Hotels, clinics and public offices want a machine that greets visitors, shows them a friendly face, takes questions by touch and voice, and leads them to a room. The product is a screen-headed guide robot. It drives itself indoors over hard floors and short ramps, among people, and returns to its charging station alone.

Visitors may be standing adults, children or wheelchair users, so the face must meet their eyes. Some will lean on the screen, hold it, or put fingers beneath it. Anyone nearby must be able to stop the machine with one blow, and one failed contact must not defeat that stop. It must not drive off a stair, forward or backward. One technician should reach battery, electronics and drives with hand tools.

The station supplies 24 V through two contacts, 30 mm apart and 66 mm above the floor.

It is a middle-priced product. The maker builds light electromechanical equipment and assembles by hand. Its folding tools have a single inside radius, 2 mm.

| Target | Value |
|---|---|
| Volume | 1,000 a year |
| Base | at most 430 mm wide, 380 mm deep |
| Height | at most 1,250 mm |
| Mass | at most 18 kg |
| Screen centre | 850 to 1,050 mm above the floor |
| Picture diagonal | at least 200 mm |
| Face tilt | 30° up, 15° down, at 45°/s |
| Touch that must not move the face | 5 N, anywhere on the screen |
| Speed | 0.7 m/s |
| Ramp | 5°, pulling away at 0.5 m/s²; holds there without power |
| Standing on a tilted floor | upright at 10° in any direction |
| Blow on the stop control | 150 N, without tipping |
| Running time | 10 h a day on one charge |

## Design

**A tall body on a small base**

The worst loads come from people, not from driving. I budget 15.2 kg, or 149 N, with the centre of mass about 325 mm up. The top of the screen is 1,063 mm up, so a small push there has a long lever. The wheel layout comes first.

Two driven wheels behind and one castor in front would be simplest. At the full 430 x 380 mm, such a triangle might span 332 mm between the wheels and 245 mm in length. The largest circle inside it has a radius of 88 mm, and the robot would turn about a point near its back. I put the driven wheels on the middle line instead, 292 mm apart, with one castor in front and two behind. The weakest edge, from front castor to wheel, then passes 91 mm from the centre of mass in a smaller base, and the robot turns on the spot. That lets it face a visitor on its wheels, so the head needs no second axis.

Five wheels can't all stand rigidly on a real floor. If the castors were sprung, the body would nod and the scanner's plane with it. So the castors are bolted to a 3 mm steel chassis and the driven wheels are sprung. Two 5 mm aluminium brackets and an extruded cross beam make one stiff frame, which trails from two pins 100 mm ahead of the axle. Two coil springs of 0.93 N/mm, preloaded by 12 mm, press it down. They act 138 mm from the pins: 2 x 11.2 N x 1.38 = 31 N at the wheels. The frame's own weight brings this to 52 N. The axle can drop 7 mm and rise 10 mm.

Pulling away on the ramp takes 15.2 kg x (0.86 + 0.5) m/s² = 21 N, plus about 3 N of rolling resistance. On a 75 mm radius that is 0.89 N m a wheel. A 12 V planetary gearmotor gives 1.5 N m at 110 rpm, which is 0.86 m/s on a 150 mm wheel. A 100 mm wheel would reach only 0.58 m/s. Spring-applied brakes hold 1.2 N m a wheel, where the ramp asks 0.49.

The gearbox shouldn't carry the robot. Each axle runs in two 6001 bearings in a turned housing, and the dished wheel hub reaches over it, so the wheel's middle plane lies within 1 mm of the outer bearing's.

**A head that gives way**

The head weighs about 1.2 kg and pulls up to an estimated 0.5 N m about its axis. A 5 N touch at the top adds 5 N x 0.2 m = 1 N m. The drive must hold 1.5 N m, yet yield to a hand, so a slip clutch set to 1.8 N m sits between drive and head. It limits the drive's force at the chin, 50 mm from the axis, to about 36 N; the head's weight can add 10 N. At the top of the screen it yields at 9 N, give or take 2.5 N for that weight.

A servo on the pivot itself is 37 mm long, and there is less than 25 mm between the head's side and the arm's outer face. I put it below the head and drive up one arm by a toothed belt, 22 to 44 teeth. The 2.5 N m servo then sees 0.75 N m. At the clutch's upper limit of 2 N m the belt pulls 2 / 0.021 = 95 N of its 120 N, which leaves 25 N for the slack side's tension, still to be set. An encoder on the other pivot reads the head itself, so a slip is noticed. That pivot is hollow and takes two 3 mm cables to the head.

**Seeing round through its own body**

A scanner on the head would tilt with it. One in the front of the skirt would see barely half a circle. I cut the body at 313 mm with a slot 15 mm high, closed by an infrared-clear SAN band, and stand the scanner in it. Something must carry the upper body across: four 14 mm posts and one cable duct. They hide about 38° in five narrow strips.

The frame follows from this. Four turned pillars rise from the chassis to a lower deck. The posts carry an upper deck, and each M5 screw clamps upper deck, post and lower deck to its pillar. Two extruded uprights, tied by folded bulkheads, carry steel arm plates up to the tilt axis. Self-supporting shells would save metal, but they would have to come apart at every service and would carry the pivots in plastic. Mine cover, and hold only light units and the stop button.

The shells are injection-moulded, mostly ABS, with main walls of 2.2 to 2.8 mm. Vacuum-formed ones would need screw bosses and lapped edges glued in by hand, 1,000 times a year. Sheet pieces are laser-cut, and all their bends share the 2 mm radius. Round metal pieces are turned.

Low down, the scanner is blind. Sonars and infrared sensors look out of the skirt, a depth camera looks forward, and edge sensors look down at 45°. In front these see the floor 45 mm before the castor's contact, behind 95 mm. From 0.25 m/s, a 33 ms reading and a stop at 1 m/s² take 8 + 31 = 39 mm, which leaves only about 5 mm in front. From 0.15 m/s they take 5 + 11 = 16 mm and leave 29 mm. So reversing, and driving wherever camera and map don't both show clear floor, is limited to 0.15 m/s. After reversing, the front castor still points forward, with its contact 26 mm nearer the edge, and only 3 mm would be left. So where that limit holds, the first 100 mm forward after reversing or switching on are driven at 0.05 m/s, while the castor swings round: 2 + 1 = 3 mm then leave 16 mm. Faster driving is forward only and relies on the depth camera.

**Power, leads and the stop button**

I count 9 W asleep for 40% of the day, 21 W awake for 40% and 30 W driving for 20%: 18 W on average. A pack of 14.8 V and 12.8 Ah would hold 189 Wh and last 10.5 h, a thin margin that ageing uses up. So I put five cells in parallel instead of four: 16 Ah, or 237 Wh. They lie lengthwise in four layers, so the chassis opening is longer but no wider, and the strips beside it keep their width. The pack lies low, on a tray that drops out from below.

The stop button stands on the back, leaning 10°, and is struck downward. The line of the blow meets the floor 26 mm ahead of the axle, well inside the wheels. One contact cuts the drives' supply; the other drops a relay that shorts the motors.

The skirt's leads end in one plug that enters its socket as the skirt goes on. The wheel motors' leads stay in the base. Leads for the upper body pass the duct; those for the arms, head and stop button then pass a grommet in the column.

**Putting it together**

Drive units are built on the bench and joined by the cross beam on the chassis. The drive frame has 0.2 mm of end play a side, less than its folded and sawn pieces may scatter. Where it binds, a steel shim cut to the beam's section goes between beam and left bracket; where it knocks, shim rings go on the pins. These shims aren't in the model yet. Pillars, springs and the board shelf follow, then the bell over them, the lower deck with its scanner, the posts and the column. The head hangs on its two stub shafts before belt and side shells go on. Battery, front castor and skirt follow from below, and a rear hatch closes last. For service it opens on the boards and fuse, and the right side shell, which comes off after back cover and chest panel, uncovers servo and belt. The castors must be swung inward before the skirt will pass.

**Check against the brief**

- Base: met, 389 x 335 mm over the band. Height: met, 1,097 mm at the worst tilt.
- Mass: 15.2 kg budgeted, to be weighed.
- Screen centre: met, 931 to 960 mm over the whole tilt. Picture: met, 235 mm.
- Tilt range: met; stop pins allow 3° more at each end. The 45°/s is to be tested with the servo.
- Touch: 1.5 against 1.8 N m. If the clutch scatters down as far as up, to 1.6 N m, that is too close for an estimated weight: head and clutch must be measured, and the head balanced if it slips.
- Fingers beneath the head: up to (2 + 0.5) N m / 0.05 m = 50 N. What a child's finger bears must be worked out, and the gap widened if need be.
- Speed: met at the motor's rating, 0.86 m/s.
- Ramp: torque and brakes suffice. Grip is to be tested: pulling away needs a friction of 0.35, and nearly 0.6 if the wheels hang at their lowest. Stopping downhill at 1 m/s² takes 25 N and relieves the trailing wheels to about 36 N, a friction of 0.7: stronger springs or gentler stops there must be worked out.
- Tilted floor: rigid wheels would give atan(91/325) = 15.6°. With the sprung frame I estimate 12°, to be tested.
- Leaning on the screen: missed. About 10 N at the top topples the robot; what the remedy takes stands below.
- Stop blow: the robot doesn't tip; the plastic console is to be tested. If the first contact fails, the relay still cuts off the wheel motors, but tilt servo and wheel brakes stay powered: it must cut these too. Children and wheelchair users must try the reach from in front; a second button may be needed.
- Running time: met by the power budget, 237 Wh / 18 W = 13 h with a new pack. At 80% of its capacity, 189 Wh last 10.5 h, too little to spare on an estimate. A measured working day must confirm the 18 W, or the pack be replaced sooner.
- Stairs: to be tested. At 0.15 m/s the stop leaves 29 mm before the trailing front castor, at 0.05 m/s 16 mm before one that still points forward, and needs the grip for 1 m/s²; faster driving rests on the depth camera.
- Station: contacts met, 30 mm apart at 66 mm; returning alone is to be tested. Volume: the processes suit it. Price: not costed; that must come before release.
- Service: all screws take hand tools. With skirt, rear hatch and upper leads off, the pillars' four screws free the drives; one technician must try it.

The main weakness is a shove. I estimate that about 10 N at the top, on the weakest diagonal, topples it. A base at the full limits would gain only about 2 N, so I kept the smaller one. That is too little for people who lean on the screen: castors must stand in all four corners of a full-size base, with edge sensors that see the floor 45 mm beyond each, and steel ballast low down, up to 18 kg. The shove it then bears, at the very most 177 N x 190 mm / 1,063 mm = 32 N, and its ramp grip must be worked out and tested; it may rock on uneven floors. But an adult of 70 kg who leans by only 5° pushes with about 687 N x tan 5° = 60 N, which no base within the limits bears, so the buyer must be asked for more depth and mass before release. With the whole weight on the front castor, swung forward, the strips beside the battery opening see at most 149 N x 87 mm / 108 mm³ = 120 MPa, against at least 140; 18 kg on the full-size base, with castors about 25 mm farther out, would make it 177 N x 112 mm / 108 mm³ = 184 MPa or more, so the chassis must be stiffened there. Without power a head that looks down sinks onto its stops. The moulds' shut-offs and thin corners are unproven, and must be worked out with the toolmaker.

The model below still has the smaller base, with its unstiffened chassis, present edge sensors and no ballast. It can't be released until depth and mass are settled with the buyer, the new base withstands leaning visitors, the stair limits work and the other open points above are closed.

design.py (build123d, millimetres) builds the pieces and their assembly, and ends with product, the parts list, where each made piece names the folder of its shop programs. Its other words: bodies: what moves as one, the first standing still; joins: how the copies of a body hold; joints: a tree, each at 0 in the pose drawn; holds_by: the pair that keeps a setting, or hand, or load; stops: copies that meet at the end of a range; couples: gears, screws, belts and cables; rolls: how it runs on the floor; springs: their two ends; cables: drawn only; order: each copy with the way it comes from, and how far; show: about six seconds of the product at work; along: threaded on before the wire is fixed; in_place: wound, tied or threaded where it sits; yearly: how many are made in a year; spec: the ratings, loads, sizes and flows of such a product; drives: what moves each axis. Part 1 of 4:

FILE: design.py
"""Screen-headed guide robot: two drive wheels, three castors and a tilting head on a metal frame under moulded shells."""
import functools
import math
from bisect import bisect
from itertools import accumulate

from build123d import *


# ---- Skin. Rows: height, half width, front y, back y, fullness in front and behind (2 is an ellipse), y of the widest line
SKIRT = [(25, 170, -143, 146, 2.4, 2.3, 0), (35, 180, -151, 154, 2.4, 2.3, 0), (46, 187, -158, 162, 2.4, 2.3, 0),
         (54, 189, -160, 164, 2.4, 2.3, 0), (86, 194, -165, 169, 2.4, 2.3, 0)]
BELL = [(86, 194, -165, 169, 2.4, 2.3, 0), (125, 193.5, -160, 165, 2.4, 2.3, 0), (165, 191, -153, 160, 2.4, 2.3, 0),
        (192, 185, -147, 157, 2.4, 2.3, 1), (206, 180, -144, 155, 2.4, 2.3, 2), (219, 171, -141, 153, 2.5, 2.4, 3),
        (233, 160, -138, 151, 2.6, 2.5, 4), (246, 150, -134, 149, 2.8, 2.7, 5), (260, 142, -131, 147, 2.9, 2.8, 6),
        (273, 137, -128, 145, 3, 2.9, 7), (286, 134, -126, 143, 3.1, 3, 8), (313, 131, -122, 139, 3.2, 3, 8)]
WAIST = [(328, 130, -121, 137, 3.2, 3, 8), (400, 128.5, -119, 125, 3.2, 3.1, 8)]
TORSO = [(400, 128.5, -119, 125, 3.2, 3.1, 8), (440, 128.5, -120, 120, 3.3, 3.4, 14), (475, 129, -122, 116, 3.6, 3.7, 20),
         (520, 129, -116, 112, 4, 4, 25), (640, 125.5, -96, 101, 4.6, 4.5, 28), (750, 121, -76, 91, 5.5, 5, 28),
         (810, 118, -60, 85, 6, 5.5, 28), (858, 115.5, -38, 80, 7, 6, 28), (887, 113.5, -10, 77, 7.5, 7, 36),
         (902, 111.5, 14, 75, 8, 7, 46), (911, 108, 42, 73, 8, 7, 57)]
# The line between the black front and the white flanks, seen from the side: y, z
BLACK_EDGE = [(-140, 443), (-121, 458), (-105, 470), (-91, 481), (-80, 495), (-74, 515), (-69, 550), (-64, 595), (-58, 650), (-53, 700),
              (-47, 749), (-38, 810), (-32, 838), (-22, 861), (-2, 885), (22, 900), (50, 906), (75, 907), (120, 907)]
# The recess under the head: y, half width, floor height, corner radius
SCOOP = [(-95, 107, 760, 24), (-60, 101, 762, 22), (-35, 96, 764, 22), (-12, 93, 768, 22), (18, 93, 779, 21), (40, 93, 796, 17),
         (54, 93, 816, 12), (63, 93, 831, 8), (74, 93, 837, 6), (100, 93, 838, 6)]
SCOOP_DRAFT, SCOOP_DATUM = 0.6, 780
# An arm pad: height over the flank, and how far its sides and its ends have drawn in there
PAD = [(-9, -2, -3), (0, 0, 0), (4, 2, 5), (7, 5.5, 12), (9.5, 11, 22), (11, 18, 34)]
PAD_ORIGIN, PAD_LEAN = (129, 0, 520), 2.4
PAD_FOOT, PAD_TIP = (28, -28, 43), (36, 304, 27)  # the round ends: y, height over the origin, radius
BASE_WALL, WALL, HEAD_WALL = 2.8, 2.5, 2.3
SEAM, SEAM_DRAFT = 0.6, 0.8  # the draft where the side shells meet in front
LAP, LAP_LEAF, LAP_PLAY = 3, 1.2, 0.15  # a lapped seam: how far the inner leaf runs on, the outer leaf's thickness, the play between them
CHEST_LAP, FRONT_LAP, SKIRT_LAP_X, HEAD_LAP = (505, 742), (406, 450), 159, 2.3  # where the laps run
LAP_BREAK = 9  # to each side of a mould's gate the wall stays whole
RIB, RIB_HIGH, RIB_DRAFT = 1.5, 6, 0.55
CHEST_RIBS, BACK_RIBS = ((-75, 0, 75), (565, 620, 675)), ((-70, 70), (470, 670))  # upright ones by x, level ones by z
SIDE_RIBS, SKIRT_RIB_Y = (575, 648), 52
GUARD_X, GUARD_HALF, GUARD_HIGH = 131, 72, 9  # the wall between each drive wheel and the loom
GROOVE, GROOVE_DEEP = 1, 0.4
CHEST_FIELD = ((117, 495, 14), (111.5, 746.5, 6))  # the line round the chest's face, below and above: half width, height, corner radius
SCOOP_BEVEL = 1.4
COVER_ARCH = (80, 118)  # the line on a wheel cover: half width, height
SKIRT_BOTTOM, SKIRT_TOP, BAND_TOP, SLOT_BOTTOM, SLOT_TOP, WAIST_TOP = 25, 86, 98, 313, 328, 400
SLOT_WALL, SLOT_SUNK, SLOT_DRAFT, SLOT_FLANGE = 2.2, 0.2, 0.7, 17
LIP_TOP, CHEST_TOP, LIP_BEAD = 492, 749, (1.8, 16)  # the bead: proud, high
BACK_HALF, BACK_TOP = 97.7, 840
FACET_X, FACET_LEAN, FACET_ARCH = 168, 1, (62, 95)  # the flat behind a wheel cover, and its opening
COVER_SCREWS = [(-76, 26), (76, 26), (0, 110)]
WINDOW_Z, WINDOW, WINDOW_RIM = 267, (100, 27), (1.7, 8.5)  # the rim: proud, wide
DEPTH_LENSES = [(-38, 5), (-13, 15), (13, 15), (38, 8)]  # x, diameter
SONAR_X, SONAR_Z, SONAR_PITCH, SONAR_D = 95, 70, 22, 16
PORT_Z, PORT_D, PORT_SENSOR_D = 65, 21, 17
CORNER_X, CORNER_Z, CORNER_D = 160, 75, 6  # a small eye at each front corner of the skirt
SONAR_POCKET, PORT_POCKET, CORNER_POCKET, POCKET_DRAFT, POCKET_WALL = 24, 28, 10, 3, 2.2
CORNER_SPREAD = 3  # a corner's pocket is drawn toward the front, and so is wider at its back
SENSOR_RISE, POCKET_SUNK = 2, 0.5  # the low sensors look so far up; a pocket's depth at its lower edge
DIMPLE_D, DIMPLE_Z, CHIN, CHIN_Z, MARK_DEEP = 4, 54, (28, 6), 42, 0.7  # a dimple under each sonar, and a shallow slot under the port
BAY_Y, BAY_HALF, BAY_TOP, BAY_ROW, BAY_DROP = 153, 40, 80, 66, 19  # the docking bay in the back of the skirt; socket and switch lie in a lower row
CONTACT_X, RECEIVER_X, JACK_X, ROCKER_X = 15, 29, 14, -9
CONTACT_D, RECEIVER_D, JACK_D, ROCKER_SUNK = 4, 8, 8, 1.2
SPEAKER_AT, SPEAKER_PITCH, GRILLE_R = (124, 29, 508), 42, 23
SPEAKER_COLLAR = (49.6, 53.4)  # it seals the loudspeaker to its grille
INSERT_AT, INSERT = (-7, 430), (30, 16)
# The stop button is struck downward. Its line of force meets the floor 26 before the axle, well inside the wheels
STOP_Y, STOP_Z, STOP_LEAN, STOP_HOLE = 110, 772, 10, 16.2
CONSOLE = [(80, 28, 690), (132, 24, 730)]  # it stands on this console of the back cover: y, half width, lower edge
HATCH, HATCH_Z, HATCH_LAP, HATCH_SUNK, HATCH_SCREW_X = (176, 120), 212, 6, 1.3, 74  # in the back of the bell, over the boards

# ---- Head, about the tilt axis: y toward the back, z toward the top
PIVOT_Y, PIVOT_Z, HEAD_TILT = 24, 862, 10
TILT_UP, TILT_DOWN, OVERTRAVEL = 30, 15, 3
FACE_Y, HEAD_SEAM, HEAD_GAP = -49, -28, 0.2
# y, half width, bottom, top, corner radius below and above
HEAD_FRONT = [(FACE_Y, 86, -39, 198.5, 15, 15), (-47, 88.5, -45, 200, 20, 17), (-43, 90.5, -50.5, 200.8, 26, 19), (-36, 91.6, -54, 201.2, 29, 20),
              (HEAD_SEAM, 92, -55, 201.5, 30, 20)]
HEAD_BACK = [(-20, -62), (26, -26), (26, 22), (-3, 52), (-3, 76), (27, 104), (27, 182), (-22, 209)]  # side view: y, z
HEAD_BACK_BLEND, HEAD_BACK_EDGE, HEAD_DRAFT = 20, 8, 1.5
POD_Z, POD_R, POD_Y, POD_LENS = 213.5, 18, (-46, -11), 24
GLASS, GLASS_Z, GLASS_R, GLASS_T = (166, 231), 80.5, 12, 1.5
SCREEN, SCREEN_Z, DISPLAY = (139, 190), 84.5, (148, 194.5, 10)
KEY, KEY_Z, EYE_D, EYE_Z = (26, 8.5), -24.5, 4, 188.5
EAR_AT, EAR_R = (0, 152), 15  # the perforations in each side
HEAD_FRAME_Y, HEAD_FRAME_HALF = -37, 74
FRAME_SCREWS = [(x, z) for x in (-30, 30) for z in (-27, 190)]
HEAD_SCREWS = [(x, z) for x in (-56, 56) for z in (-27, 190)]
HEAD_BOARD_Z, HEAD_BOARD_HOLES, HEAD_LID = 141, (100, 58), (120, 78)
BOARD_SPACER = (3, 5.5, 10, 6)  # it fixes the head's computer and takes a screw of the lid: thread, flats, length, stud
NECK_LID, NECK_LID_Z, NECK_SCREWS = (100, 52), 6, [(-35, -9), (35, -9)]  # over the socket that the pivot's cables plug into
NECK_SOCKET, NECK_SOCKET_AT = (22, 14, 14), (-16, -6)
SIDE_KEY, SIDE_KEY_AT = (15, 3.5), (-21, 143)  # in the left side

# ---- Running gear
WHEEL_D, WHEEL_W, WHEEL_X, RIM_D = 150, 22, 146, 138
AXLE_Z = WHEEL_D / 2
CASTOR_D, CASTOR_W, CASTOR_H, CASTOR_TRAIL = 38, 19, 46, 13
CASTOR_PLATE, CASTOR_HOLES = (40, 48, 2), (30, 38)
FRONT_CASTOR_Y = -125  # at the rim, where its plate just passes the port sensor as the skirt goes on; its arch in the skirt's edge is widened for the swivel
REAR_CASTOR_X, REAR_CASTOR_Y = 62, 124  # one at each rear corner
CASTOR_WELL = ((20, 40), (42, 21))  # the cone that each castor swings in: height, radius
# The three castors are rigid. The two drive wheels ride on one stiff frame that trails from two pins, and soft springs press it onto the floor.
SWING_Y, SWING_Z, SWING_EAR_X, SWING_EAR_W = -100, 62, 109.5, 24  # the pins' axis, and the outer faces of the chassis's ears
BEAM_Y, BEAM_Z, SPRING_X = 38, 79, 84  # the cross beam between the two drive brackets, and the springs on it
BRACKET = [(-113, 51), (-20, 46), (20, 46), (50, 57), (50, 117), (34, 117), (22, 104), (-20, 104), (-113, 73)]  # side view
HORN_Y, HORN_Z, HORN_R = 42, 117, 8  # it meets the shelf when the wheels have risen 10
SPRING_D, SPRING_WIRE, SPRING_COILS, SPRING_FREE, SPRING_FITTED = 16, 1.2, 7, 48, 36
MOTOR_X, MOTOR_PCD, MOTOR_BOSS, MOTOR_LONG = 114, 28, 22, 110.5
HOUSING_DOWEL, ARM_DOWEL, DOWEL_FIT = (3, 8), (4, 22), 0.02  # diameter and length; holes are reamed so much under or over
DOWEL_SLOT = 1  # one dowel of each pair enters a round hole, the other a slot that points at that hole and is so much longer than wide
HOUSING_PCD, HOUSING_ANGLES, HOUSING_FLANGE = 48, (60, 120, 240, 300), 4
AXLE_X, AXLE_FLAT, AXLE_SET_Z, WHEEL_HUB = 121, 5, 5, (149, 167)
WHEEL_BEARING_X = (133, 141)

# ---- Frame, all
PLATE, SHEET, BLOCK, SEAT_T, BEND_R = 3, 2, 5, 4, 2  # sheet thicknesses and the one bend radius
CHASSIS_TOP, DECK_TOP = CASTOR_H + PLATE, SLOT_TOP + PLATE
CHASSIS_HALF = SWING_EAR_X - PLATE - BEND_R
NOSE_HALF, NOSE_Y = 30, FRONT_CASTOR_Y - 23  # the chassis's nose carries the front castor
NOSE_NOTCH = [(9, NOSE_Y + 4), (14, NOSE_Y)]  # the port sensor passes here as the skirt goes on
CHASSIS = [*NOSE_NOTCH, (NOSE_HALF, NOSE_Y), (54, -128), (CHASSIS_HALF, -117), (CHASSIS_HALF, 104), (88, 122), (88, 146), (36, 146), (36, 100)]  # right half; the docking bay's terminals pass between the castors' wings
SKIRT_SCREWS = [(s * 88, y) for s in (1, -1) for y in (-104, 91)]
CLIFF_SENSORS = [(s * 145, y) for s in (1, -1) for y in (-80, 80)]  # they look straight down, before and behind each drive wheel
CLIFF, CLIFF_Z, CLIFF_EAR, CLIFF_EYE = (16, 12, 8), 36, 12, 8
# Edge sensors look down and outward: two from the skirt's floor beside the front castor, and one from over each rear castor through a window in the skirt
FRONT_EDGE_AT, REAR_EDGE_AT, EDGE_STANDOFF = (52, -117), (REAR_CASTOR_X, 131), 25
EDGE_SLANT, EDGE_EYE = 45, (7, 15)  # from the vertical; diameter and length
FRONT_EDGE_WINDOW, FRONT_EDGE_WINDOW_Y, REAR_EDGE_WINDOW, REAR_EDGE_WINDOW_Z = (14, 11), -129, (14, 14), 50
# All leads of the skirt end in one plug on its floor, which enters its socket as the skirt goes on: the loom has no spare length
LOOM_PLUG, LOOM_PLUG_Y, LOOM_EAR_X, LOOM_DEEP, LOOM_HIGH = (54, 14), 76, 35, 11, 16
TRUNK_X, TRUNK_TIES_Y, TRACK_TIE = 72, (-70, 24), (112, 94)  # ties hold the loom to the skirt's floor, inboard of the wheels
SHELF_Z, SHELF_HALF, SHELF_POSTS = CHASSIS_TOP + 90, 120, [(x, y) for x in (-96, 96) for y in (-29, 62)]
PILLARS = [(x, y) for x in (-88, 88) for y in (-45, 78)]
BATTERY, BATTERY_Y, STRAP_X, TRAY_PITCH = (114, 68, 76), -55, 69, (136, 40)  # its cells lie lengthwise, five side by side in four layers
BATTERY_PAD, PAD_T, PAD_SQUEEZED = (100, 24, 2), 3, 2
SHELF_Y, SHELF_SLOTS, SHELF_SLOT = (-115, 120), [(-46, -11), (46, -11)], (66, 20)
BOARD, BOARD_HOLES, BOARD_T, STANDOFF = (100, 76), (92, 68), 1.6, 8
POWER_AT, MOTION_AT, COMPUTER_AT = (-41, 54), (41, 54), (0, -64)  # the boards stand lengthwise, the computer across
SCANNER_Y, SCANNER_D, SCANNER_SEAT, SCANNER_PCD, SCANNER_SCREW_X = -64, 70, 289, 40, 53
DUCT_Y, DUCT_HOLE = 102, 26
UPRIGHT, UPRIGHT_X, UPRIGHT_TOP, UPRIGHT_PORT, UPRIGHT_WEB, UPRIGHT_R = (20, 40, 2.5), 87, 750, 13.5, 3.5, 1.5
LOWER_BULKHEAD = (522, -92, 92, 462)  # top, front face, back face, lower edge of the front flange
UPPER_BULKHEAD = (UPRIGHT_TOP, -56, 81, 722)
BULKHEAD_HALF, BULKHEAD_BOLTS, PANEL_SCREW_X, PANEL_SCREW_DZ, LIP_SCREW_Z = 62, (16, 40), 50, 16, 476
LOOM_Y, HOLDER_Z, HEAD_HOLDER = 46, 790, (-60, 62)  # the cable holders on the left arm, and on the head frame
ARM_X, ARM_BOLT_Z, ARM_DOWEL_Z, TAB_Z = 97, 650, (638, 722), (430, 620, 735)
YOKE_SCREWS = [(x, y) for x in (-42, 42) for y in (-38, 2)]
CLINCH_HOLE, LEAD_HOLE = 5.4, 9  # for clinch nuts M4, and for the sleeves in the head frame
PILOT, SMALL_PILOT = 2.8, 2.3  # for tapping screws of 3.5 and 2.9

# ---- Tilt drive, all
BELT_PITCH, BELT_TEETH, SERVO_TEETH, HEAD_TEETH, PULLEY_X, PULLEY_W = 3, 149, 22, 44, 102.3, 8.4
BELT_CENTRES, SERVO_Y = 173.7, -14
SERVO_Z = PIVOT_Z - math.sqrt(BELT_CENTRES**2 - (PIVOT_Y - SERVO_Y) ** 2)
SERVO_CASE, SERVO_OFFSET, SERVO_EARS = (40.4, 20), 10.1, (49.5, 10)
SEAT_SCREWS = [(-20, 8), (-20, -30)]  # from the servo's axis: toward the back, up
SEAT_POST = (4, 7, 11, 8)  # it clamps the seat and carries the outrigger: thread, flats, length, stud
PULLEY_BEARING, OUTRIGGER_BORE, OUTRIGGER_HUB, OUTRIGGER_EYE = (10, 19, 5), 18.99, 28, 11  # a 6800 bearing on the outer side of the servo's pulley
PIVOT_FLANGE_X, PIVOT_PCD, STUB_X, HUB_PCD, HUB_SET_Z = 102, 36, 75, 24, 6
PIVOT_ANGLES, HUB_ANGLES = (0, 90, 180, 270), (55, 125, 235, 305)
FELT = (31, 16, 3)  # squeezed to 2.2
STUB_FLAT, PULLEY_FLAT, CLUTCH_FLAT = 6.5, 5.2, 3
CLUTCH_FLANGE, CLUTCH_BARREL, CLUTCH_COLLAR, CLUTCH_BORE = (31, 3), (18, 22), (16, 8), 8  # the slip clutch between drive stub and head: diameter, length
CLUTCH_PILOT = (17, 2)  # the recess in its flange that the hub's spigot centres: diameter, depth
ENCODER_RING, ENCODER_X, ENCODER_T = (23, 1.6), 102.4, 1  # on the hollow stub, so that it reads the head itself
STOP_PIN_D, STOP_PIN_L, STOP_PIN_HOLE, STOP_PIN_DEEP = 4, 16, 3.98, 10

# ---- Sockets on the two boards, from each board's middle
POWER_SOCKETS = {"battery": (-41, 20), "charge": (41, 18), "switch": (40, -1), "stop": (42, -18),
                 "motion": (6, -30), "computer": (-42, -12), "head": (28, -31)}
MOTION_SOCKETS = {"supply": (-4, 29), "left motor": (-42, 14), "right motor": (-42, -14), "servo": (22, 31), "computer": (-26, -32),
                  "encoder": (-10, -32), "skirt": (44, -15), "rear": (14, -32), "side 1": (44, 6), "side 2": (44, 18),
                  "left brake": (-41, 26), "right brake": (-41, -26)}

# ---- Turned pieces: (diameter, length from the first end) for each step, outside and inside
CHAMFER = 0.5
PILLAR_OUT, PILLAR_THREAD = [(12, SLOT_BOTTOM - SHEET - CHASSIS_TOP)], 16
POST_OUT, POST_IN, POST_HOLE = [(14, 15), (7.6, 16.5)], [(5.3, 16.5)], 7.8  # 4 kN in the screw presses the masked deck with 50 MPa above and 85 below
DUCT_OUT, DUCT_IN = [(25.7, 3), (30, 18), (25.7, 21)], [(22, 21)]
AXLE_HOUSING_OUT, AXLE_HOUSING_IN = [(58, HOUSING_FLANGE), (36, 32)], [(35, 2.5), (28, 30), (24, 32)]  # 6001 bearings
CIRCLIP_GROOVE = (29.4, 12.7, 14)  # DIN 472 for a bore of 28
AXLE_OUT, AXLE_BORE, AXLE_THREAD, AXLE_FLAT_FROM = [(20, 9.5), (16, 12), (12, 45.7)], (8, 18), 11, 29
PIVOT_HOUSING_OUT, PIVOT_HOUSING_IN, STOP_SLOT_DEPTH = [(45, 2), (27.9, 13.8)], [(23.99, 5.5), (20, 13.8)], 5  # 6802 bearing
COUNTERSINK = 6.8  # for ISO 10642 M3, whose heads lie under the head's pulley
DRIVE_STUB_OUT = [(7.97, 33), (14.96, 54), (15, 59.5), (17.5, 60.3), (11.97, 68.7)]
HOLLOW_STUB_OUT, HOLLOW_STUB_IN, STUB_FLAT_TO = [(14.96, 21), (15, 26.5), (17.5, 29)], [(10, 29)], 10
LINER_OUT, LINER_IN = [(9.8, 5), (14, 6), (9.8, 35)], [(8, 35)]  # its collar is shut in between stub and hub
HUB_OUT, HUB_IN = [(31, 12), (16.98, 15.6)], [(15, 12.3), (12, 15.6)]
SWING_PIN_OUT, SWING_PIN_THREAD, SWING_PIN_HOLE = [(9.96, 2.7), (16, 5), (7.96, 15)], 8, 10
SPRING_SEAT_OUT, SPRING_SEAT_HOLE = [(5.7, 2), (19, 4), (13, 8)], 6
CONTACT_OUT, CONTACT_THREAD = [(14, 3), (CONTACT_D, 15)], 9.5

# ---- Catalogue units: swing bush, grommet, stop button, power switch and cable lug
BUSH_BORE = 8  # shaft diameter
BUSH_OD = 12  # outside diameter
BUSH_L = 8  # length in all, flange included
BUSH_FLANGE = 16  # flange diameter
BUSH_T = 2  # flange thickness
BUSH_CH = 0.4  # chamfers
GROMMET_HOLE = 25  # hole in the panel
GROMMET_T = 2  # panel thickness
GROMMET_BORE = 19  # bore, for the cable
GROMMET_OD = 31  # flange diameter
GROMMET_F = 2  # flange thickness, each side
GROMMET_H = 6  # height over all
GROMMET_SKIN = 0  # skin that closes the bore at the outer face, 0 if open
ESTOP_D = 16  # threaded body in the hole
ESTOP_COLLAR = 20  # collar diameter
ESTOP_COLLAR_H = 5  # collar height
ESTOP_HEAD = 30  # mushroom head diameter
ESTOP_HEAD_H = 14  # head height
ESTOP_RISE = 27  # head's top above the panel, without a key
ESTOP_TRAVEL = 4  # travel to the latch
ESTOP_KEY_D = 0  # lock barrel in the head, 0 for twist release
ESTOP_PANEL = 2  # panel thickness that it is drawn for
ESTOP_MAX_PANEL = 3.5  # thickest panel
ESTOP_NUT = 20  # fixing ring diameter
ESTOP_NUT_H = 4  # fixing ring height
ESTOP_DEEP = 28  # depth behind the panel's front, without solder tabs
ESTOP_BLOCK_W = 8.8  # width of one contact block
ESTOP_BLOCK_L = 17.8  # length of the contact blocks
ESTOP_BLOCKS = 2  # contact blocks side by side
ESTOP_SCREW = 0  # head of a terminal screw, turned from behind (0: solder tabs)
ESTOP_TERM_W = 2.8  # solder tab's width (0: screw terminals)
ESTOP_TERM_T = 0.5  # solder tab's thickness
ESTOP_TERM_L = 6  # solder tab's length
ROCKER_L = 21  # rim length, in front of the panel
ROCKER_W = 15  # rim width
ROCKER_RIM = 2  # rim thickness
ROCKER_CUT_L = 19.2  # cut-out length
ROCKER_CUT_W = 13  # cut-out width
ROCKER_PANEL_MIN = 0.8  # thinnest panel
ROCKER_PANEL_MAX = 2.5  # thickest panel
ROCKER_DEPTH = 12.5  # body depth behind the panel's front, without the tabs
ROCKER_TILT = 10  # tilt of the rocker to either side
ROCKER_TAB_W = 4.8  # width of the push-on tabs
ROCKER_TAB_L = 7.5  # length of the tabs
ROCKER_TABS = [[0, 0], [7, 0]]  # tabs' places, x and y
LUG_HOLE = 4.3  # hole in the ring
LUG_B = 8  # ring's outer diameter
LUG_T = 0.75  # ring thickness
LUG_F = 7  # from the stud's axis to the sleeve
LUG_H = 10  # sleeve length
LUG_BARREL = 3.3  # barrel's outer diameter; its bore is BARREL - 2 T
LUG_BARRELL = 4.8  # barrel length
LUG_SLEEVE = 4.3  # sleeve diameter before crimping


# ---- Places that follow from the sizes
def at(point, way, x=None):
    """A place with its z along the given way."""
    return Plane(origin=point, z_dir=way, x_dir=x).location


def polar(r, angle):
    return r * math.cos(math.radians(angle)), r * math.sin(math.radians(angle))


def corners(pitch, centre=(0, 0)):
    return [(centre[0] + i * pitch[0] / 2, centre[1] + j * pitch[1] / 2) for i in (-1, 1) for j in (-1, 1)]


def between(rows, t):
    """The row at t, on curves that pass through the given rows and never overshoot; straight on past the ends."""
    last = len(rows) - 1
    rate = lambda i: [(v - u) / (rows[i + 1][0] - rows[i][0]) for u, v in zip(rows[i], rows[i + 1])]
    slope = lambda i: rate(0) if i == 0 else rate(i - 1) if i == last else [2 * p * q / (p + q) if p * q > 0 else 0 for p, q in zip(rate(i - 1), rate(i))]
    if not rows[0][0] <= t <= rows[last][0]:
        i = 0 if t < rows[0][0] else last
        return [v + p * (t - rows[i][0]) for v, p in zip(rows[i], slope(i))]
    k = min(bisect([r[0] for r in rows], t) - 1, last - 1)
    h = rows[k + 1][0] - rows[k][0]
    u = (t - rows[k][0]) / h
    return [(1 + 2 * u) * (1 - u) ** 2 * a + u * (1 - u) ** 2 * h * p + u * u * (3 - 2 * u) * b + u * u * (u - 1) * h * q
            for a, b, p, q in zip(rows[k], rows[k + 1], slope(k), slope(k + 1))]


SKIN_WAYS = (0, -1, 1, -1, 0, 0, 0)


def inset(rows, t, wall, ways=SKIN_WAYS):
    """The row at t, moved square to the surface by the wall."""
    return [v + way * wall * math.hypot(1, (b - a) / 2) for v, way, a, b in zip(between(rows, t), ways, between(rows, t - 1), between(rows, t + 1))]


def around(row, angle):
    """The point of a skin row in that direction: 0 is right, 90 is back."""
    z, half, front, back, n_front, n_back, mid = row
    c, s = polar(1, angle)
    n, deep = (n_back, back - mid) if s > 0 else (n_front, mid - front)
    r = (abs(c) ** n + abs(s) ** n) ** (-1 / n)
    return Vector(half * r * c, mid + deep * r * s, z)


def skin_point(rows, x, z, wall=0, back=False):
    """The point of the front, or the back, at x and z."""
    _, half, front, rear, n_front, n_back, mid = inset(rows, z, wall)
    n, edge = (n_back, rear) if back else (n_front, front)
    return Vector(x, mid + (edge - mid) * (1 - (abs(x) / half) ** n) ** (1 / n), z)


def skin_plane(rows, x, z):
    """The plane that touches the front at x and z."""
    across, up = skin_point(rows, x + 1, z) - skin_point(rows, x - 1, z), skin_point(rows, x, z + 1) - skin_point(rows, x, z - 1)
    return Plane(skin_point(rows, x, z), x_dir=across, z_dir=across.cross(up))


def sensor_seat(x, z, pocket):
    """The floor of a pocket in the flared skirt: it looks a little up, and comes close to the skin at its lower edge."""
    skin = skin_plane(SKIRT, x, z)
    flare = -math.degrees(math.asin(skin.z_dir.Z))
    turned_up = Plane(skin.origin, skin.x_dir, skin.z_dir.rotate(Axis((0, 0, 0), skin.x_dir), -flare - SENSOR_RISE))
    return turned_up.offset(-POCKET_SUNK - pocket / 2 * math.tan(math.radians(flare + SENSOR_RISE)))


def leaning(origin, lean):
    """A plane on the right flank that leans in toward the top; its x runs to the back, its y up."""
    c, s = polar(1, lean)
    return Plane(origin, x_dir=(0, 1, 0), z_dir=(c, 0, s))


UP, DOWN, RIGHT, LEFT, FRONT, BACK = (0, 0, 1), (0, 0, -1), (1, 0, 0), (-1, 0, 0), (0, -1, 0), (0, 1, 0)
HEAD = Pos(0, PIVOT_Y, PIVOT_Z) * Rot(-HEAD_TILT, 0, 0)
SIDES = [Rot(0, 0, 0), Rot(0, 0, 180)]
PAD_PLANE = leaning(PAD_ORIGIN, PAD_LEAN)
FACETS = [leaning((FACET_X, 0, SKIRT_TOP), FACET_LEAN), Plane(SIDES[1] * leaning((FACET_X, 0, SKIRT_TOP), FACET_LEAN).location)]
SONAR_SEATS = [sensor_seat(x, SONAR_Z, SONAR_POCKET).offset(-0.3) for x in (-SONAR_X, SONAR_X)]
SONARS = [seat.shift_origin(seat.from_local_coords((s * SONAR_PITCH / 2, 0))) for seat in SONAR_SEATS for s in (-1, 1)]
PORT_SEAT = sensor_seat(0, PORT_Z, PORT_POCKET).offset(-0.3)
CORNER_SEATS = [sensor_seat(x, CORNER_Z, CORNER_POCKET) for x in (-CORNER_X, CORNER_X)]
CORNER_FLOORS = [seat.shift_origin(seat.from_local_coords((s * CORNER_SPREAD / 2, 0))) for seat, s in zip(CORNER_SEATS, (-1, 1))]
CLIFFS = [Pos(x, y, CLIFF_Z) * Rot(0, 0, 180 * (x > 0)) for x, y in CLIFF_SENSORS]
FRONT_EDGES = [Pos(s * FRONT_EDGE_AT[0], FRONT_EDGE_AT[1], CLIFF_Z) for s in (1, -1)]
REAR_EDGES = [Pos(s * REAR_EDGE_AT[0], REAR_EDGE_AT[1], CASTOR_H + EDGE_STANDOFF) * Rot(0, 0, 180) for s in (1, -1)]
ears = lambda places, sides, x=CLIFF_EAR: [(p * Pos(s * x, 0)).position for p in places for s in sides]
CLIFF_SCREWS, REAR_EDGE_SCREWS = ears(CLIFFS, [1]) + ears(FRONT_EDGES, [1, -1]), ears(REAR_EDGES, [1, -1])
PLUG_SCREWS = ears([Pos(0, LOOM_PLUG_Y, CLIFF_Z)], [1, -1], LOOM_EAR_X)
CASTOR_SPOTS = [(0, FRONT_CASTOR_Y), (REAR_CASTOR_X, REAR_CASTOR_Y), (-REAR_CASTOR_X, REAR_CASTOR_Y)]
BAY = Plane((0, BAY_Y, BAY_ROW), x_dir=RIGHT, z_dir=(0, *polar(1, -1)))
WINDOW_PLANE = Plane(skin_point(BELL, 0, WINDOW_Z), x_dir=RIGHT, z_dir=FRONT)
CAMERA_BACK, CAMERA_EAR_X = 15, 44  # the depth camera's ears, behind the window's face
BELL_SCREWS = [around(inset(BELL, SLOT_BOTTOM, 11), a) for a in (35, 145, 225, 315)]
WAIST_WELLS = [around(inset(WAIST, WAIST_TOP, 15), a) for a in (55, 125, 225, 315)]
CHEST_SCREWS = [(s * PANEL_SCREW_X, front, top - PANEL_SCREW_DZ) for top, front, _, _ in (LOWER_BULKHEAD, UPPER_BULKHEAD) for s in (-1, 1)]
LIP_SCREWS = [(s * PANEL_SCREW_X, LOWER_BULKHEAD[1], LIP_SCREW_Z) for s in (-1, 1)]
BACK_SCREWS = [(s * PANEL_SCREW_X, back, top + PANEL_SCREW_DZ) for top, _, back, _ in (LOWER_BULKHEAD, UPPER_BULKHEAD) for s in (-1, 1)]
STOP_SEAT = Plane((0, STOP_Y, STOP_Z), x_dir=RIGHT, z_dir=(0, *polar(1, 90 - STOP_LEAN)))
HATCH_PLANE = Plane((0, SHELF_Y[1] + SHEET / 2, HATCH_Z), x_dir=RIGHT, z_dir=BACK)
HATCH_SCREWS = [HATCH_PLANE.from_local_coords((s * HATCH_SCREW_X, 0)) for s in (-1, 1)]
HEAD_STANDOFFS, HEAD_BOARD_Y = corners(HEAD_BOARD_HOLES, (0, HEAD_BOARD_Z)), HEAD_FRAME_Y + STANDOFF
HEAD_LID_Y = HEAD_BOARD_Y + BOARD_T + BOARD_SPACER[2]
INSERT_SEAT = Plane((TORSO[1][1] - 1.2, *INSERT_AT), x_dir=BACK, z_dir=RIGHT)
TAB_Y, TAB_T, WELL_FLOOR, HEAD_WELL_FLOOR = PIVOT_Y + UPRIGHT[1] / 2, 2, 2.3, 1.7


# ---- Lofted bodies. With a wall, each gives the body that lies so far inside the skin
def lofted(rows, outline, ways, wall, start, end, count):
    """A smooth solid through the rows' outlines, taken at even steps along the surface."""
    fine = [start + (end - start) * k / 200 for k in range(201)]
    sizes = [[v for i, v in enumerate(between(rows, t)) if i == 0 or ways[i]] for t in fine]
    run = [0, *accumulate(math.hypot(b[0] - a[0], max(abs(v - u) for u, v in zip(a[1:], b[1:]))) for a, b in zip(sizes, sizes[1:]))]
    steps = [between(list(zip(run, fine)), run[-1] * k / (count - 1))[1] for k in range(count)]
    return Solid.make_loft([outline(inset(rows, t, wall, ways)) for t in steps])


def girth(row, draft=0.0):
    """A skin row as a closed line. With draft, the middle of its front leans away toward the right."""
    lean = lambda p: p + (0, (p.Y < 0) * p.X * math.tan(math.radians(draft)) * math.exp(-((p.X / 60) ** 2)), 0)
    return Wire([Edge.make_spline([lean(around(row, 90 + 9 * k)) for k in range(40)], periodic=True, parameters=list(range(41)))])


def slab(x=(-400, 400), y=(-400, 400), z=(-400, 1200)):
    return Solid.make_box(x[1] - x[0], y[1] - y[0], z[1] - z[0], Plane((x[0], y[0], z[0])))


def beyond(plane):
    return Solid.make_box(800, 800, 200, Plane(plane.from_local_coords((-400, -400, 0)), plane.x_dir, plane.z_dir))


def rod(plane, d, start, end, draft=0.0):
    """A round bar along a plane's z that widens toward its end by the draft."""
    if not draft:
        return Solid.make_cylinder(d / 2, end - start, plane.offset(start))
    return Solid.make_cone(d / 2, d / 2 + (end - start) * math.tan(math.radians(draft)), end - start, plane.offset(start))


def bar(plane, size, radius, start, end):
    """A bar with round corners along a plane's z; with half its height as radius, a pill."""
    with BuildSketch(plane.offset(start)) as outline:
        SlotOverall(*size) if radius >= size[1] / 2 else RectangleRounded(*size, radius)
    return Solid.extrude(outline.sketch.face(), plane.z_dir * (end - start))


def on(plane, u, v=0):
    return Plane(plane.from_local_coords((u, v, 0)), plane.x_dir, plane.z_dir)


def column(row, low, high):
    """The outline of a skin row, straight up."""
    return Solid.extrude(Face(girth([low, *row[1:]])), (0, 0, high - low))


def add_bosses(seats, way, within, d=7, pilot=PILOT):
    """Screw bosses from their seats to the wall, cored down to it."""
    for seat in seats:
        plane = Plane(seat, z_dir=way)
        reach = min(t for p, _ in within.find_intersection_points(Axis(seat, way)) if (t := (p - plane.origin).dot(plane.z_dir)) > 1)
        add(rod(plane, d, 0, reach + 6, 0.6) & within)
        add(rod(plane, pilot, 0, reach - 1.2, -0.55), mode=Mode.SUBTRACT)


def well(seat, way, wall, length=90, d=12):
    """A sunk screw well that stands on its seat."""
    return rod(Plane(seat, z_dir=way), d - 1.6 * wall, wall, length, 0.8)


def rib(start, end, way, back=12, reach=12):
    """A drafted blade whose root runs from start to end. It stands so far along the way, and reaches back into the wall."""
    start, end = Vector(start), Vector(end)
    along = (end - start).normalized()
    across = along.cross(Vector(way)).normalized()
    up, half = across.cross(along), lambda h: RIB / 2 - h * math.tan(math.radians(RIB_DRAFT))
    section = Wire.make_polygon([start + up * h + across * (s * half(h)) for s, h in ((-1, -back), (1, -back), (1, reach), (-1, reach))])
    return Solid.extrude(Face(section), end - start)


def panel_ribs(places, low, high, half, back=False):
    """The ribs behind the chest panel or the back cover; their crests follow the skin."""
    root, way = lambda x, z: skin_point(TORSO, x, z, WALL, back), FRONT if back else BACK
    blades = [*(rib(root(x, low), root(x, high), way) for x in places[0]), *(rib(root(0, z) - (half, 0, 0), root(0, z) + (half, 0, 0), way, 2, 30) for z in places[1])]
    return (blades[0] + blades[1:] & torso_body(WALL - 0.5)) - torso_body(WALL + RIB_HIGH)


def perforations(plane, radius, d, pitch, start, end):
    spots = [(pitch * (i + j / 2), pitch * j * math.sqrt(3) / 2) for i in range(-9, 10) for j in range(-9, 10)]
    return [rod(on(plane, *p), d, start, end) for p in spots if math.hypot(*p) <= radius]


@functools.cache
def skirt_body(wall=0.0):
    """The tub under the bell, with the docking bay let into its back."""
    tub = lofted(SKIRT, girth, SKIN_WAYS, wall, SKIRT_BOTTOM + wall, SKIRT_TOP - SEAM / 2 + 2 * wall, 12)
    mouth = [Face(Wire.make_polygon([(s * (BAY_HALF + wall + grow), y, z) for s, y in ((-1, 120), (1, 120), (1, 200), (-1, 200))])) for grow, z in ((1.5, 10), (0, BAY_TOP + wall))]
    return tub - (Solid.make_loft([f.outer_wire() for f in mouth]) & beyond(BAY.offset(-wall)))


def skirt_lap(grow=0.0):
    """The skirt's rim runs on inside the bell's, so that a kick to the bell goes into the chassis."""
    rim = lambda z, wall: girth([z, *inset(SKIRT, SKIRT_TOP, wall - grow)[1:]])
    ring = Solid.make_loft([rim(SKIRT_TOP - 2, LAP_LEAF - 0.05), rim(SKIRT_TOP - SEAM / 2 + LAP + 2 * grow, LAP_LEAF + 0.05)])
    return (ring & slab(x=(-SKIRT_LAP_X - 4 * grow, SKIRT_LAP_X + 4 * grow))) - slab(x=(-LAP_BREAK + 4 * grow, LAP_BREAK - 4 * grow))


@functools.cache
def bell_skin(wall=0.0):
    return lofted(BELL, girth, SKIN_WAYS, wall, SKIRT_TOP - 6, SLOT_BOTTOM + 3, 22)


@functools.cache
def bell_outside():
    """The bell with the narrow band along its lower edge."""
    band = Solid.make_loft([girth(inset(BELL, z, wall)) for z, wall in ((SKIRT_TOP - 4, -0.6), (BAND_TOP - 1, -0.6), (BAND_TOP + 2, 0.6))], ruled=True)
    return (bell_skin() + band) & slab(z=(SKIRT_TOP + SEAM / 2, SLOT_BOTTOM))


@functools.cache
def bell_room(wall):
    return bell_skin(wall) - [*(beyond(f.offset(-wall)) for f in FACETS), slab(z=(SLOT_BOTTOM - SHEET - wall, 400))]


@functools.cache
def waist_body(wall=0.0):
    return lofted(WAIST, girth, SKIN_WAYS, wall, SLOT_TOP - 2 * wall, WAIST_TOP - SEAM / 2 - wall, 3)


@functools.cache
def torso_body(wall=0.0, draft=0.0):
    return lofted(TORSO, lambda row: girth(row, draft), SKIN_WAYS, wall, WAIST_TOP - 8 - wall, TORSO[-1][0] - wall, 36)


@functools.cache
def black_zone(grow=0.0, lift=0.0):
    """All that lies before and above the black edge."""
    points = [Vector(-300, y + grow * 0.8, z - grow * 0.8 + lift) for y, z in BLACK_EDGE]
    rest = [points[-1], Vector(-300, points[-1].Y, 1000), Vector(-300, points[0].Y, 1000), points[0]]
    return Solid.extrude(Face(Wire([Edge.make_spline(points), *(Edge.make_line(p, q) for p, q in zip(rest, rest[1:]))])), (600, 0, 0))


@functools.cache
def scoop_body(wall=0.0):
    def trough(row):
        y, half, floor, radius = row
        wide = lambda z: half + (z - SCOOP_DATUM) * math.tan(math.radians(SCOOP_DRAFT))
        face = Face(Wire.make_polygon([(-wide(floor), y, floor), (wide(floor), y, floor), (wide(940), y, 940), (-wide(940), y, 940)]))
        return face.fillet_2d(radius, face.vertices().sort_by(Axis.Z)[:2]).outer_wire()
    return lofted(SCOOP, trough, (0, 1, -1, 1), wall, SCOOP[0][0] - wall, SCOOP[-1][0] + wall, 26)


@functools.cache
def pad_body(wall=0.0):
    def outline(row):
        h, side, end = row
        (a, ra), (b, rb) = [(Vector(y, z + way * (end - side), h), r - side) for (y, z, r), way in ((PAD_FOOT, 1), (PAD_TIP, -1))]
        along, turn = (b - a).normalized(), math.degrees(math.acos((ra - rb) / (b - a).length))
        left, right = along.rotate(Axis.Z, turn), along.rotate(Axis.Z, -turn)
        return PAD_PLANE * Wire([Edge.make_three_point_arc(a + left * ra, a - along * ra, a + right * ra), Edge.make_line(a + right * ra, b + right * rb),
                                 Edge.make_three_point_arc(b + right * rb, b + along * rb, b + left * rb), Edge.make_line(b + left * rb, a + left * ra)])
    return lofted(PAD, outline, (0, 1, 1), wall, PAD[0][0] - 2 * wall, PAD[-1][0] - wall, 12)


@functools.cache
def flank_body(wall=0.0):
    return torso_body(wall, SEAM_DRAFT) + pad_body(wall)


def tablet(row):
    y, half, bottom, top, r_bottom, r_top = row
    face = Face(Wire.make_polygon([(-half, y, bottom), (half, y, bottom), (half, y, top), (-half, y, top)]))
    face = face.fillet_2d(r_bottom, face.vertices().sort_by(Axis.Z)[:2])
    return face.fillet_2d(r_top, face.vertices().sort_by(Axis.Z)[-2:]).outer_wire()

def head_lap(grow=0.0):
    """The head front's rim runs on inside the back's, all round but for the camera pod and the gates."""
    _, half, bottom, top, r_bottom, r_top = HEAD_FRONT[-1]
    rim = lambda y, d: tablet((y, half - d, bottom + d, top - d, r_bottom - d, r_top - d))
    ring = Solid.make_loft([rim(HEAD_SEAM - 1, LAP_LEAF - grow - 0.05), rim(HEAD_SEAM + HEAD_LAP + 2 * grow, LAP_LEAF - grow + 0.05)], ruled=True)
    return ring - [slab(x=(-half + 4 * grow, half - 4 * grow), z=z) for half, z in ((POD_R + 2, (top - 10, 300)), (LAP_BREAK, (-100, 0)))]


def console(wall=0.0):
    """Its top is the stop button's seat."""
    def section(y, half, low):
        top = STOP_Z - (y - STOP_Y) * math.tan(math.radians(STOP_LEAN)) - wall / math.cos(math.radians(STOP_LEAN))
        return tablet((y, half - wall, low + 1.25 * wall, top, 12 - wall, 9 - wall))
    body = Solid.make_loft([section(*between(CONSOLE, y)) for y in (CONSOLE[0][0] - wall, CONSOLE[1][0] - wall)], ruled=True)
    return body.fillet(6 - wall, body.faces().sort_by(Axis.Y)[-1].edges())


def pod_half(wall, y_end, edge):
    """One half of the camera pod, from the head's seam to its round end."""
    way = math.copysign(1, y_end - HEAD_SEAM)
    plane = Plane((0, HEAD_SEAM, POD_Z), x_dir=DOWN, z_dir=(0, way, 0))
    half = rod(plane, 2 * (POD_R - wall), -1 - wall, abs(y_end - HEAD_SEAM) - wall, -HEAD_DRAFT)
    return half.fillet(edge - wall, [half.edges().filter_by(GeomType.CIRCLE).sort_by(Axis(plane.origin, plane.z_dir))[-1]])


@functools.cache
def head_front_body(wall=0.0):
    face = FACE_Y + (GLASS_T + wall if wall else 0)
    return lofted(HEAD_FRONT, tablet, (0, -1, 1, -1, -1, -1), wall, face, HEAD_SEAM + 0.5 + wall, 9) + pod_half(wall, POD_Y[0], 4)


@functools.cache
def head_back_body(wall=0.0):
    _, half, bottom, top, r_bottom, r_top = HEAD_FRONT[-1]
    rows = [(y, half - d, bottom + d, top - d, r_bottom - d, r_top - d) for y in (HEAD_SEAM - 0.5 - wall, 40) for d in [wall + (y - HEAD_SEAM) * math.tan(math.radians(HEAD_DRAFT))]]
    with BuildSketch(Plane.YZ.offset(-120)) as side:
        Polygon((-60, -90), (HEAD_BACK[0][0], -90), *HEAD_BACK, (HEAD_BACK[-1][0], 240), (-60, 240), align=None)
        fillet([v for v in side.vertices() if HEAD_BACK[0][1] < v.Y < HEAD_BACK[-1][1]], HEAD_BACK_BLEND)
        if wall:
            offset(amount=-wall)
    shell = Solid.make_loft([tablet(r) for r in rows], ruled=True) & Solid.extrude(side.sketch.face(), (240, 0, 0))
    rim = [e for e in shell.edges() if e.bounding_box().min.Y > HEAD_SEAM + 2 and (e.bounding_box().size.X < 60 or not bottom + 6 < e.center().Z < top - 6)]
    return shell.fillet(HEAD_BACK_EDGE - wall, rim) + pod_half(wall, POD_Y[1], 11)


# ---- What the side cores of the moulds form
def pocket(seat, size):
    """From its floor out to the front, with draft."""
    def outline(ahead):
        long, wide = [v + 2 * ahead * math.tan(math.radians(POCKET_DRAFT)) for v in size]
        with BuildSketch(Plane(seat.origin - (0, ahead, 0), seat.x_dir, seat.z_dir)) as mouth:
            SlotOverall(long, wide) if long > wide else Circle(wide / 2)
        return mouth.sketch.face().outer_wire()
    near = Solid.make_loft([outline(0), outline(10)], ruled=True)
    return near + Solid.extrude(Face(outline(10)), (0, -80, 0))


def sensor_recesses():
    pairs = [pocket(a, (SONAR_POCKET,) * 2) + pocket(b, (SONAR_POCKET,) * 2) for a, b in (SONARS[:2], SONARS[2:])]
    dimples = [pocket(skin_plane(SKIRT, seat.origin.X, DIMPLE_Z).offset(-MARK_DEEP), (DIMPLE_D,) * 2) for seat in SONARS]
    return [*pairs, pocket(PORT_SEAT, (PORT_POCKET,) * 2), *(pocket(seat, (CORNER_POCKET + CORNER_SPREAD, CORNER_POCKET)) for seat in CORNER_FLOORS),
            *dimples, pocket(skin_plane(SKIRT, 0, CHIN_Z).offset(-MARK_DEEP - 0.3), CHIN)]


def bay_holes():
    rounds = [(JACK_X, BAY_DROP, JACK_D + 0.2), *((s * x, 0, d) for s in (-1, 1) for x, d in ((CONTACT_X, CONTACT_D + 0.3), (RECEIVER_X, RECEIVER_D + 0.2)))]
    rocker = on(BAY, ROCKER_X, BAY_DROP)
    switch = bar(rocker, (ROCKER_CUT_L + 0.2, ROCKER_CUT_W), 0.3, -5, 0) + bar(rocker, (ROCKER_L + 0.6, ROCKER_W + 0.6), 1, -ROCKER_SUNK, 60)
    windows = [bar(Plane((s * REAR_CASTOR_X, BAY_Y, REAR_EDGE_WINDOW_Z), x_dir=RIGHT, z_dir=BACK), REAR_EDGE_WINDOW, 3, -8, 60) for s in (-1, 1)]
    return [switch, *(rod(on(BAY, x, drop), d, -5, 60) for x, drop, d in rounds), *windows]


def facet_holes(facet):
    with BuildSketch(facet.offset(-5)) as arch:
        Ellipse(*FACET_ARCH)
    return [Solid.extrude(arch.sketch.face(), facet.z_dir * 70), *(rod(on(facet, *p), 3.2, -5, 65) for p in COVER_SCREWS)]


def window_hole():
    return bar(WINDOW_PLANE, WINDOW, 14, -14, 80)


def hatch_outline(grow):
    return bar(HATCH_PLANE, [v + 2 * grow for v in HATCH], 12 + grow, -20, 100)


def lid_outline(grow):
    return bar(face_plane(HEAD_BOARD_Z, 0), [v + 2 * grow for v in HEAD_LID], 8 + grow, -60, 0)


def neck_outline(grow):
    return bar(face_plane(NECK_LID_Z, 0), [v + 2 * grow for v in NECK_LID], 8 + grow, -60, 0)


def pivot_hole(side):
    return rod(Plane((0, PIVOT_Y, PIVOT_Z), z_dir=(side, 0, 0)), 30, 90, 160)


def head_side_holes(side):
    plane = lambda y, z: Plane((0, y, z), x_dir=UP, z_dir=(side, 0, 0))
    pin_way = bar(plane(HEAD_SEAM + 4, 0), (STOP_PIN_D + 1.5, 24), 0.5, 86, 130)  # the shell slides on and off over the stop pin
    key = [bar(plane(*SIDE_KEY_AT), [v + 0.4 for v in SIDE_KEY], 2, 86, 130)] if side < 0 else []
    return [rod(plane(0, 0), 32, 86, 130) + pin_way, *perforations(plane(*EAR_AT), EAR_R, 2, 4.2, 86, 130), *key]


# ---- Moulded shells
def skirt_wells(wall):
    return [well((*p, CASTOR_H), DOWN, wall, 60, 13) for p in SKIRT_SCREWS]


def castor_wells():
    (low, wide), (high, narrow) = CASTOR_WELL
    return [Solid.make_cone(wide, narrow, high - low, Plane((*p, low))) for p in CASTOR_SPOTS]


def pocket_pad(seat, high, spread=0):
    """The wall behind and over a sensor's pocket. It runs down into the flared wall, with draft."""
    r = high / 2 + POCKET_WALL
    crest = seat.from_local_coords((0, high / 2, -POCKET_WALL))
    face = Plane(crest, seat.x_dir, seat.z_dir.rotate(Axis((0, 0, 0), seat.x_dir), SENSOR_RISE + 1))
    with BuildSketch(face) as outline:
        Trapezoid(2 * r + spread + 2, 4 * r, 89, align=(Align.CENTER, Align.MAX))
        fillet(outline.vertices().group_by(Axis.Y)[-1], r - 1)
    return Solid.extrude(outline.sketch.face().translate(face.y_dir * POCKET_WALL), face.z_dir * 12) & skirt_body(BASE_WALL / 2)


def make_skirt(drilled=True):
    with BuildPart() as skirt:
        add(skirt_body())
        add(skirt_lap())
        add(skirt_body(BASE_WALL), mode=Mode.SUBTRACT)
        add([*(pocket_pad(seat, SONAR_POCKET) for seat in SONARS), pocket_pad(PORT_SEAT, PORT_POCKET), *(pocket_pad(seat, CORNER_POCKET, CORNER_SPREAD) for seat in CORNER_FLOORS)])
        floor, (rib_x, rib_end) = SKIRT_BOTTOM + BASE_WALL, SKIRT_SCREWS[1]
        runs = [*(((s * rib_x, -170), (s * rib_x, rib_end)) for s in (-1, 1)), *(((-GUARD_X, s * SKIRT_RIB_Y), (GUARD_X, s * SKIRT_RIB_Y)) for s in (-1, 1))]
        add([rib((*a, floor), (*b, floor), UP, 1, RIB_HIGH) & skirt_body(BASE_WALL / 2) for a, b in runs])
        add([rib((s * GUARD_X, -GUARD_HALF, floor), (s * GUARD_X, GUARD_HALF, floor), UP, 1, GUARD_HIGH) for s in (-1, 1)])
        add_bosses(CLIFF_SCREWS + PLUG_SCREWS, DOWN, slab(z=(SKIRT_BOTTOM + 0.5, 100)), 6, SMALL_PILOT)
        add([w & slab(z=(SKIRT_BOTTOM + 1, 100)) for w in skirt_wells(0)])  # screwed on from below
        add([*skirt_wells(WELL_FLOOR), *(rod(Plane((*p, CASTOR_H)), 4.5, -4, 1) for p in SKIRT_SCREWS)], mode=Mode.SUBTRACT)
        with BuildSketch(Plane.XY.offset(SKIRT_BOTTOM - 1)):
            with Locations((WHEEL_X, 0), (-WHEEL_X, 0)):
                RectangleRounded(WHEEL_W + 5, 132, 10)
            with Locations(*[(s * FRONT_EDGE_AT[0], FRONT_EDGE_WINDOW_Y) for s in (-1, 1)]):
                SlotOverall(*FRONT_EDGE_WINDOW, rotation=90)
            with GridLocations(12, 1, 9, 1):
                SlotOverall(60, 4, rotation=90)  # air inlet
        extrude(amount=BASE_WALL + 2, mode=Mode.SUBTRACT)
        add([rod(Plane((*p, 0)), CLIFF_EYE + 0.4, SKIRT_BOTTOM - 1, CLIFF_Z) for p in CLIFF_SENSORS], mode=Mode.SUBTRACT)
        add(castor_wells(), mode=Mode.SUBTRACT)
        add([*sensor_recesses(), *bay_holes()], mode=Mode.SUBTRACT)
        if drilled:
            add([rod(PORT_SEAT, PORT_D, -5, 1), *(rod(seat, SONAR_D, -5, 1) for seat in SONARS), *(rod(seat, CORNER_D, -5, 1) for seat in CORNER_SEATS)], mode=Mode.SUBTRACT)
    return skirt.part


@functools.cache
def window_bead():
    """The raised, sloping rim round the depth window."""
    def pill(grow, wall=None, y=None):
        half, r = (WINDOW[0] - WINDOW[1]) / 2, WINDOW[1] / 2 + grow
        end = [Vector(half, 0) + polar(r, a) for a in range(-90, 91, 30)]
        runs = [end, [Vector(half * k / 3, r) for k in range(3, -4, -1)], [-p for p in end], [Vector(half * k / 3, -r) for k in range(-3, 4)]]
        place = lambda p: Vector(p.X, y, WINDOW_Z + p.Y) if y else skin_point(BELL, p.X, WINDOW_Z + p.Y, wall)
        return Wire([Edge.make_spline([place(p) for p in run], parameters=list(range(7))) for run in runs])
    proud, wide = WINDOW_RIM
    slope = Solid.make_loft([pill(wide + 1, y=-105), pill(wide + 1, wall=0.6), pill(wide - 4.5, wall=-proud - 0.6), pill(wide - 4.5, y=-150)], ruled=True)
    return slope & lofted(BELL, girth, SKIN_WAYS, -proud, WINDOW_Z - 30, WINDOW_Z + 30, 7)


def make_bell():
    deck = SLOT_BOTTOM - SHEET
    with BuildPart() as bell:
        add(bell_outside())
        add([beyond(f) for f in FACETS], mode=Mode.SUBTRACT)
        add(window_bead())
        add(bell_room(BASE_WALL), mode=Mode.SUBTRACT)
        add(skirt_lap(2 * LAP_PLAY), mode=Mode.SUBTRACT)
        add(column(inset(BELL, SLOT_BOTTOM, 1.8), deck, SLOT_BOTTOM + 1), mode=Mode.SUBTRACT)  # seat of the lower deck
        add(column(inset(BELL, SLOT_BOTTOM, 18), deck - 6, SLOT_BOTTOM), mode=Mode.SUBTRACT)
        add([rod(Plane((p.X, p.Y, deck)), 7, -11, -1, 1) for p in BELL_SCREWS])
        add([rod(Plane((p.X, p.Y, deck)), PILOT, -12, 1) for p in BELL_SCREWS], mode=Mode.SUBTRACT)
        add([window_hole(), *facet_holes(FACETS[0]), *facet_holes(FACETS[1])], mode=Mode.SUBTRACT)
        add(hatch_outline(HATCH_LAP) - bell_skin(HATCH_SUNK), mode=Mode.SUBTRACT)
        add(hatch_outline(0), mode=Mode.SUBTRACT)
    return bell.part


def hatch_wells(wall):
    return [well(p, BACK, wall, 50, 13) for p in HATCH_SCREWS]


def make_service_hatch():
    """It lies flush in the back of the bell, over the boards, their plugs and the fuse."""
    with BuildPart() as hatch:
        add(hatch_outline(HATCH_LAP - SEAM / 2) & bell_skin())
        add([bell_skin(HATCH_SUNK - 0.05) - hatch_outline(-SEAM)], mode=Mode.SUBTRACT)
        add(bell_skin(2 * HATCH_SUNK - 0.4), mode=Mode.SUBTRACT)
        add([w & bell_skin(HATCH_SUNK / 2) for w in hatch_wells(0)])
        add([*hatch_wells(WELL_FLOOR), *(rod(Plane(p, z_dir=BACK), 4.5, -1, 4) for p in HATCH_SCREWS)], mode=Mode.SUBTRACT)
        add([bar(on(HATCH_PLANE, 0, -20 - 8 * k), (80, 3), 2, 0, 60) for k in range(4)], mode=Mode.SUBTRACT)  # air outlet of the base
    return hatch.part


def make_wheel_cover(side=1):
    """The cap of the bell beyond one facet."""
    facet = FACETS[0]
    with BuildPart() as cover:
        add(bell_outside() & beyond(facet))
        add(bell_skin(WALL), mode=Mode.SUBTRACT)
        outline = (bell_skin(0.9) & beyond(facet)).faces().sort_by(Axis(facet.origin, facet.z_dir))[0]
        add(Solid.extrude(outline, facet.z_dir * 40), mode=Mode.INTERSECT)  # a land round the rim
        half, high = COVER_ARCH
        arch = lambda grow: bar(on(facet, 0, high - 2 * half), (2 * half + 2 * grow, 4 * half + 2 * grow), half + grow - 0.01, 0, 40)
        add(arch(GROOVE / 2) - arch(-GROOVE / 2) - bell_skin(GROOVE_DEEP), mode=Mode.SUBTRACT)
        add_bosses([facet.from_local_coords(p) for p in COVER_SCREWS], facet.z_dir, bell_skin(WALL / 2), 6, SMALL_PILOT)
        if side < 0:
            mirror(about=Plane.YZ, mode=Mode.REPLACE)
    return cover.part


def make_depth_window():
    """An infrared-clear pane that follows the bell and carries the depth camera."""
    pill = lambda grow: bar(WINDOW_PLANE, (WINDOW[0] + 2 * grow, WINDOW[1] + 2 * grow), 30, -25, 10)
    with BuildPart() as window:
        add(pill(-0.2) & bell_skin(0.2))
        add(pill(4) & bell_skin(BASE_WALL + 0.05))  # taped flange
        add(bell_skin(BASE_WALL + 1.5), mode=Mode.SUBTRACT)
        add(pill(-2.2) & bell_skin(2.4), mode=Mode.SUBTRACT)
        seats = [WINDOW_PLANE.from_local_coords((s * CAMERA_EAR_X, s * -6.5, -CAMERA_BACK)) for s in (-1, 1)]
        add_bosses(seats, FRONT, bell_skin(WALL / 2), 5.8, SMALL_PILOT)
        add([rod(on(WINDOW_PLANE, x), d + 0.4, -12, 5) for x, d in DEPTH_LENSES], mode=Mode.SUBTRACT)
    return window.part


def slot_body(wall, draft):
    """The waist's lower outline, carried down through the slot."""
    depth = lambda z: SLOT_SUNK + wall + (z - (SLOT_BOTTOM + SLOT_TOP) / 2) * math.tan(math.radians(draft))
    return Solid.make_loft([girth([z, *(v + way * depth(z) for v, way in zip(WAIST[0][1:], SKIN_WAYS[1:]))]) for z in (SLOT_BOTTOM + wall, SLOT_TOP - SEAM / 3 + wall)])


def make_slot_window():
    """The gloss band round the waist: black to the eye, clear to the scanner's infrared."""
    with BuildPart() as window:
        add(slot_body(0, SLOT_DRAFT))
        add(slot_body(SLOT_WALL, -SLOT_DRAFT), mode=Mode.SUBTRACT)
        add(column(inset(BELL, SLOT_BOTTOM, SLOT_FLANGE), SLOT_BOTTOM - 1, SLOT_TOP), mode=Mode.SUBTRACT)
        add([rod(Plane(p), 3.8, -1, 4) for p in BELL_SCREWS], mode=Mode.SUBTRACT)
    return window.part


def waist_wells(wall):
    return [well((p.X, p.Y, DECK_TOP), UP, wall) for p in WAIST_WELLS]


def make_waist_ring():
    top = WAIST_TOP - SEAM / 2
    with BuildPart() as ring:
        add(waist_body())
        add(waist_body(WALL), mode=Mode.SUBTRACT)
        add(column(inset(WAIST, top, 3.6), top - 1, top + 3) - column(inset(WAIST, top, 5.2), top - 2, top + 4))  # lip inside the torso shells
        add([w & slab(z=(0, top - 1)) for w in waist_wells(0)])
        add(waist_wells(WELL_FLOOR), mode=Mode.SUBTRACT)
        add([rod(Plane((p.X, p.Y, SLOT_TOP)), 4.5, 0, 8) for p in WAIST_WELLS], mode=Mode.SUBTRACT)
        add(column(inset(WAIST, top, 26), top - 6, top + 1), mode=Mode.SUBTRACT)
    return ring.part
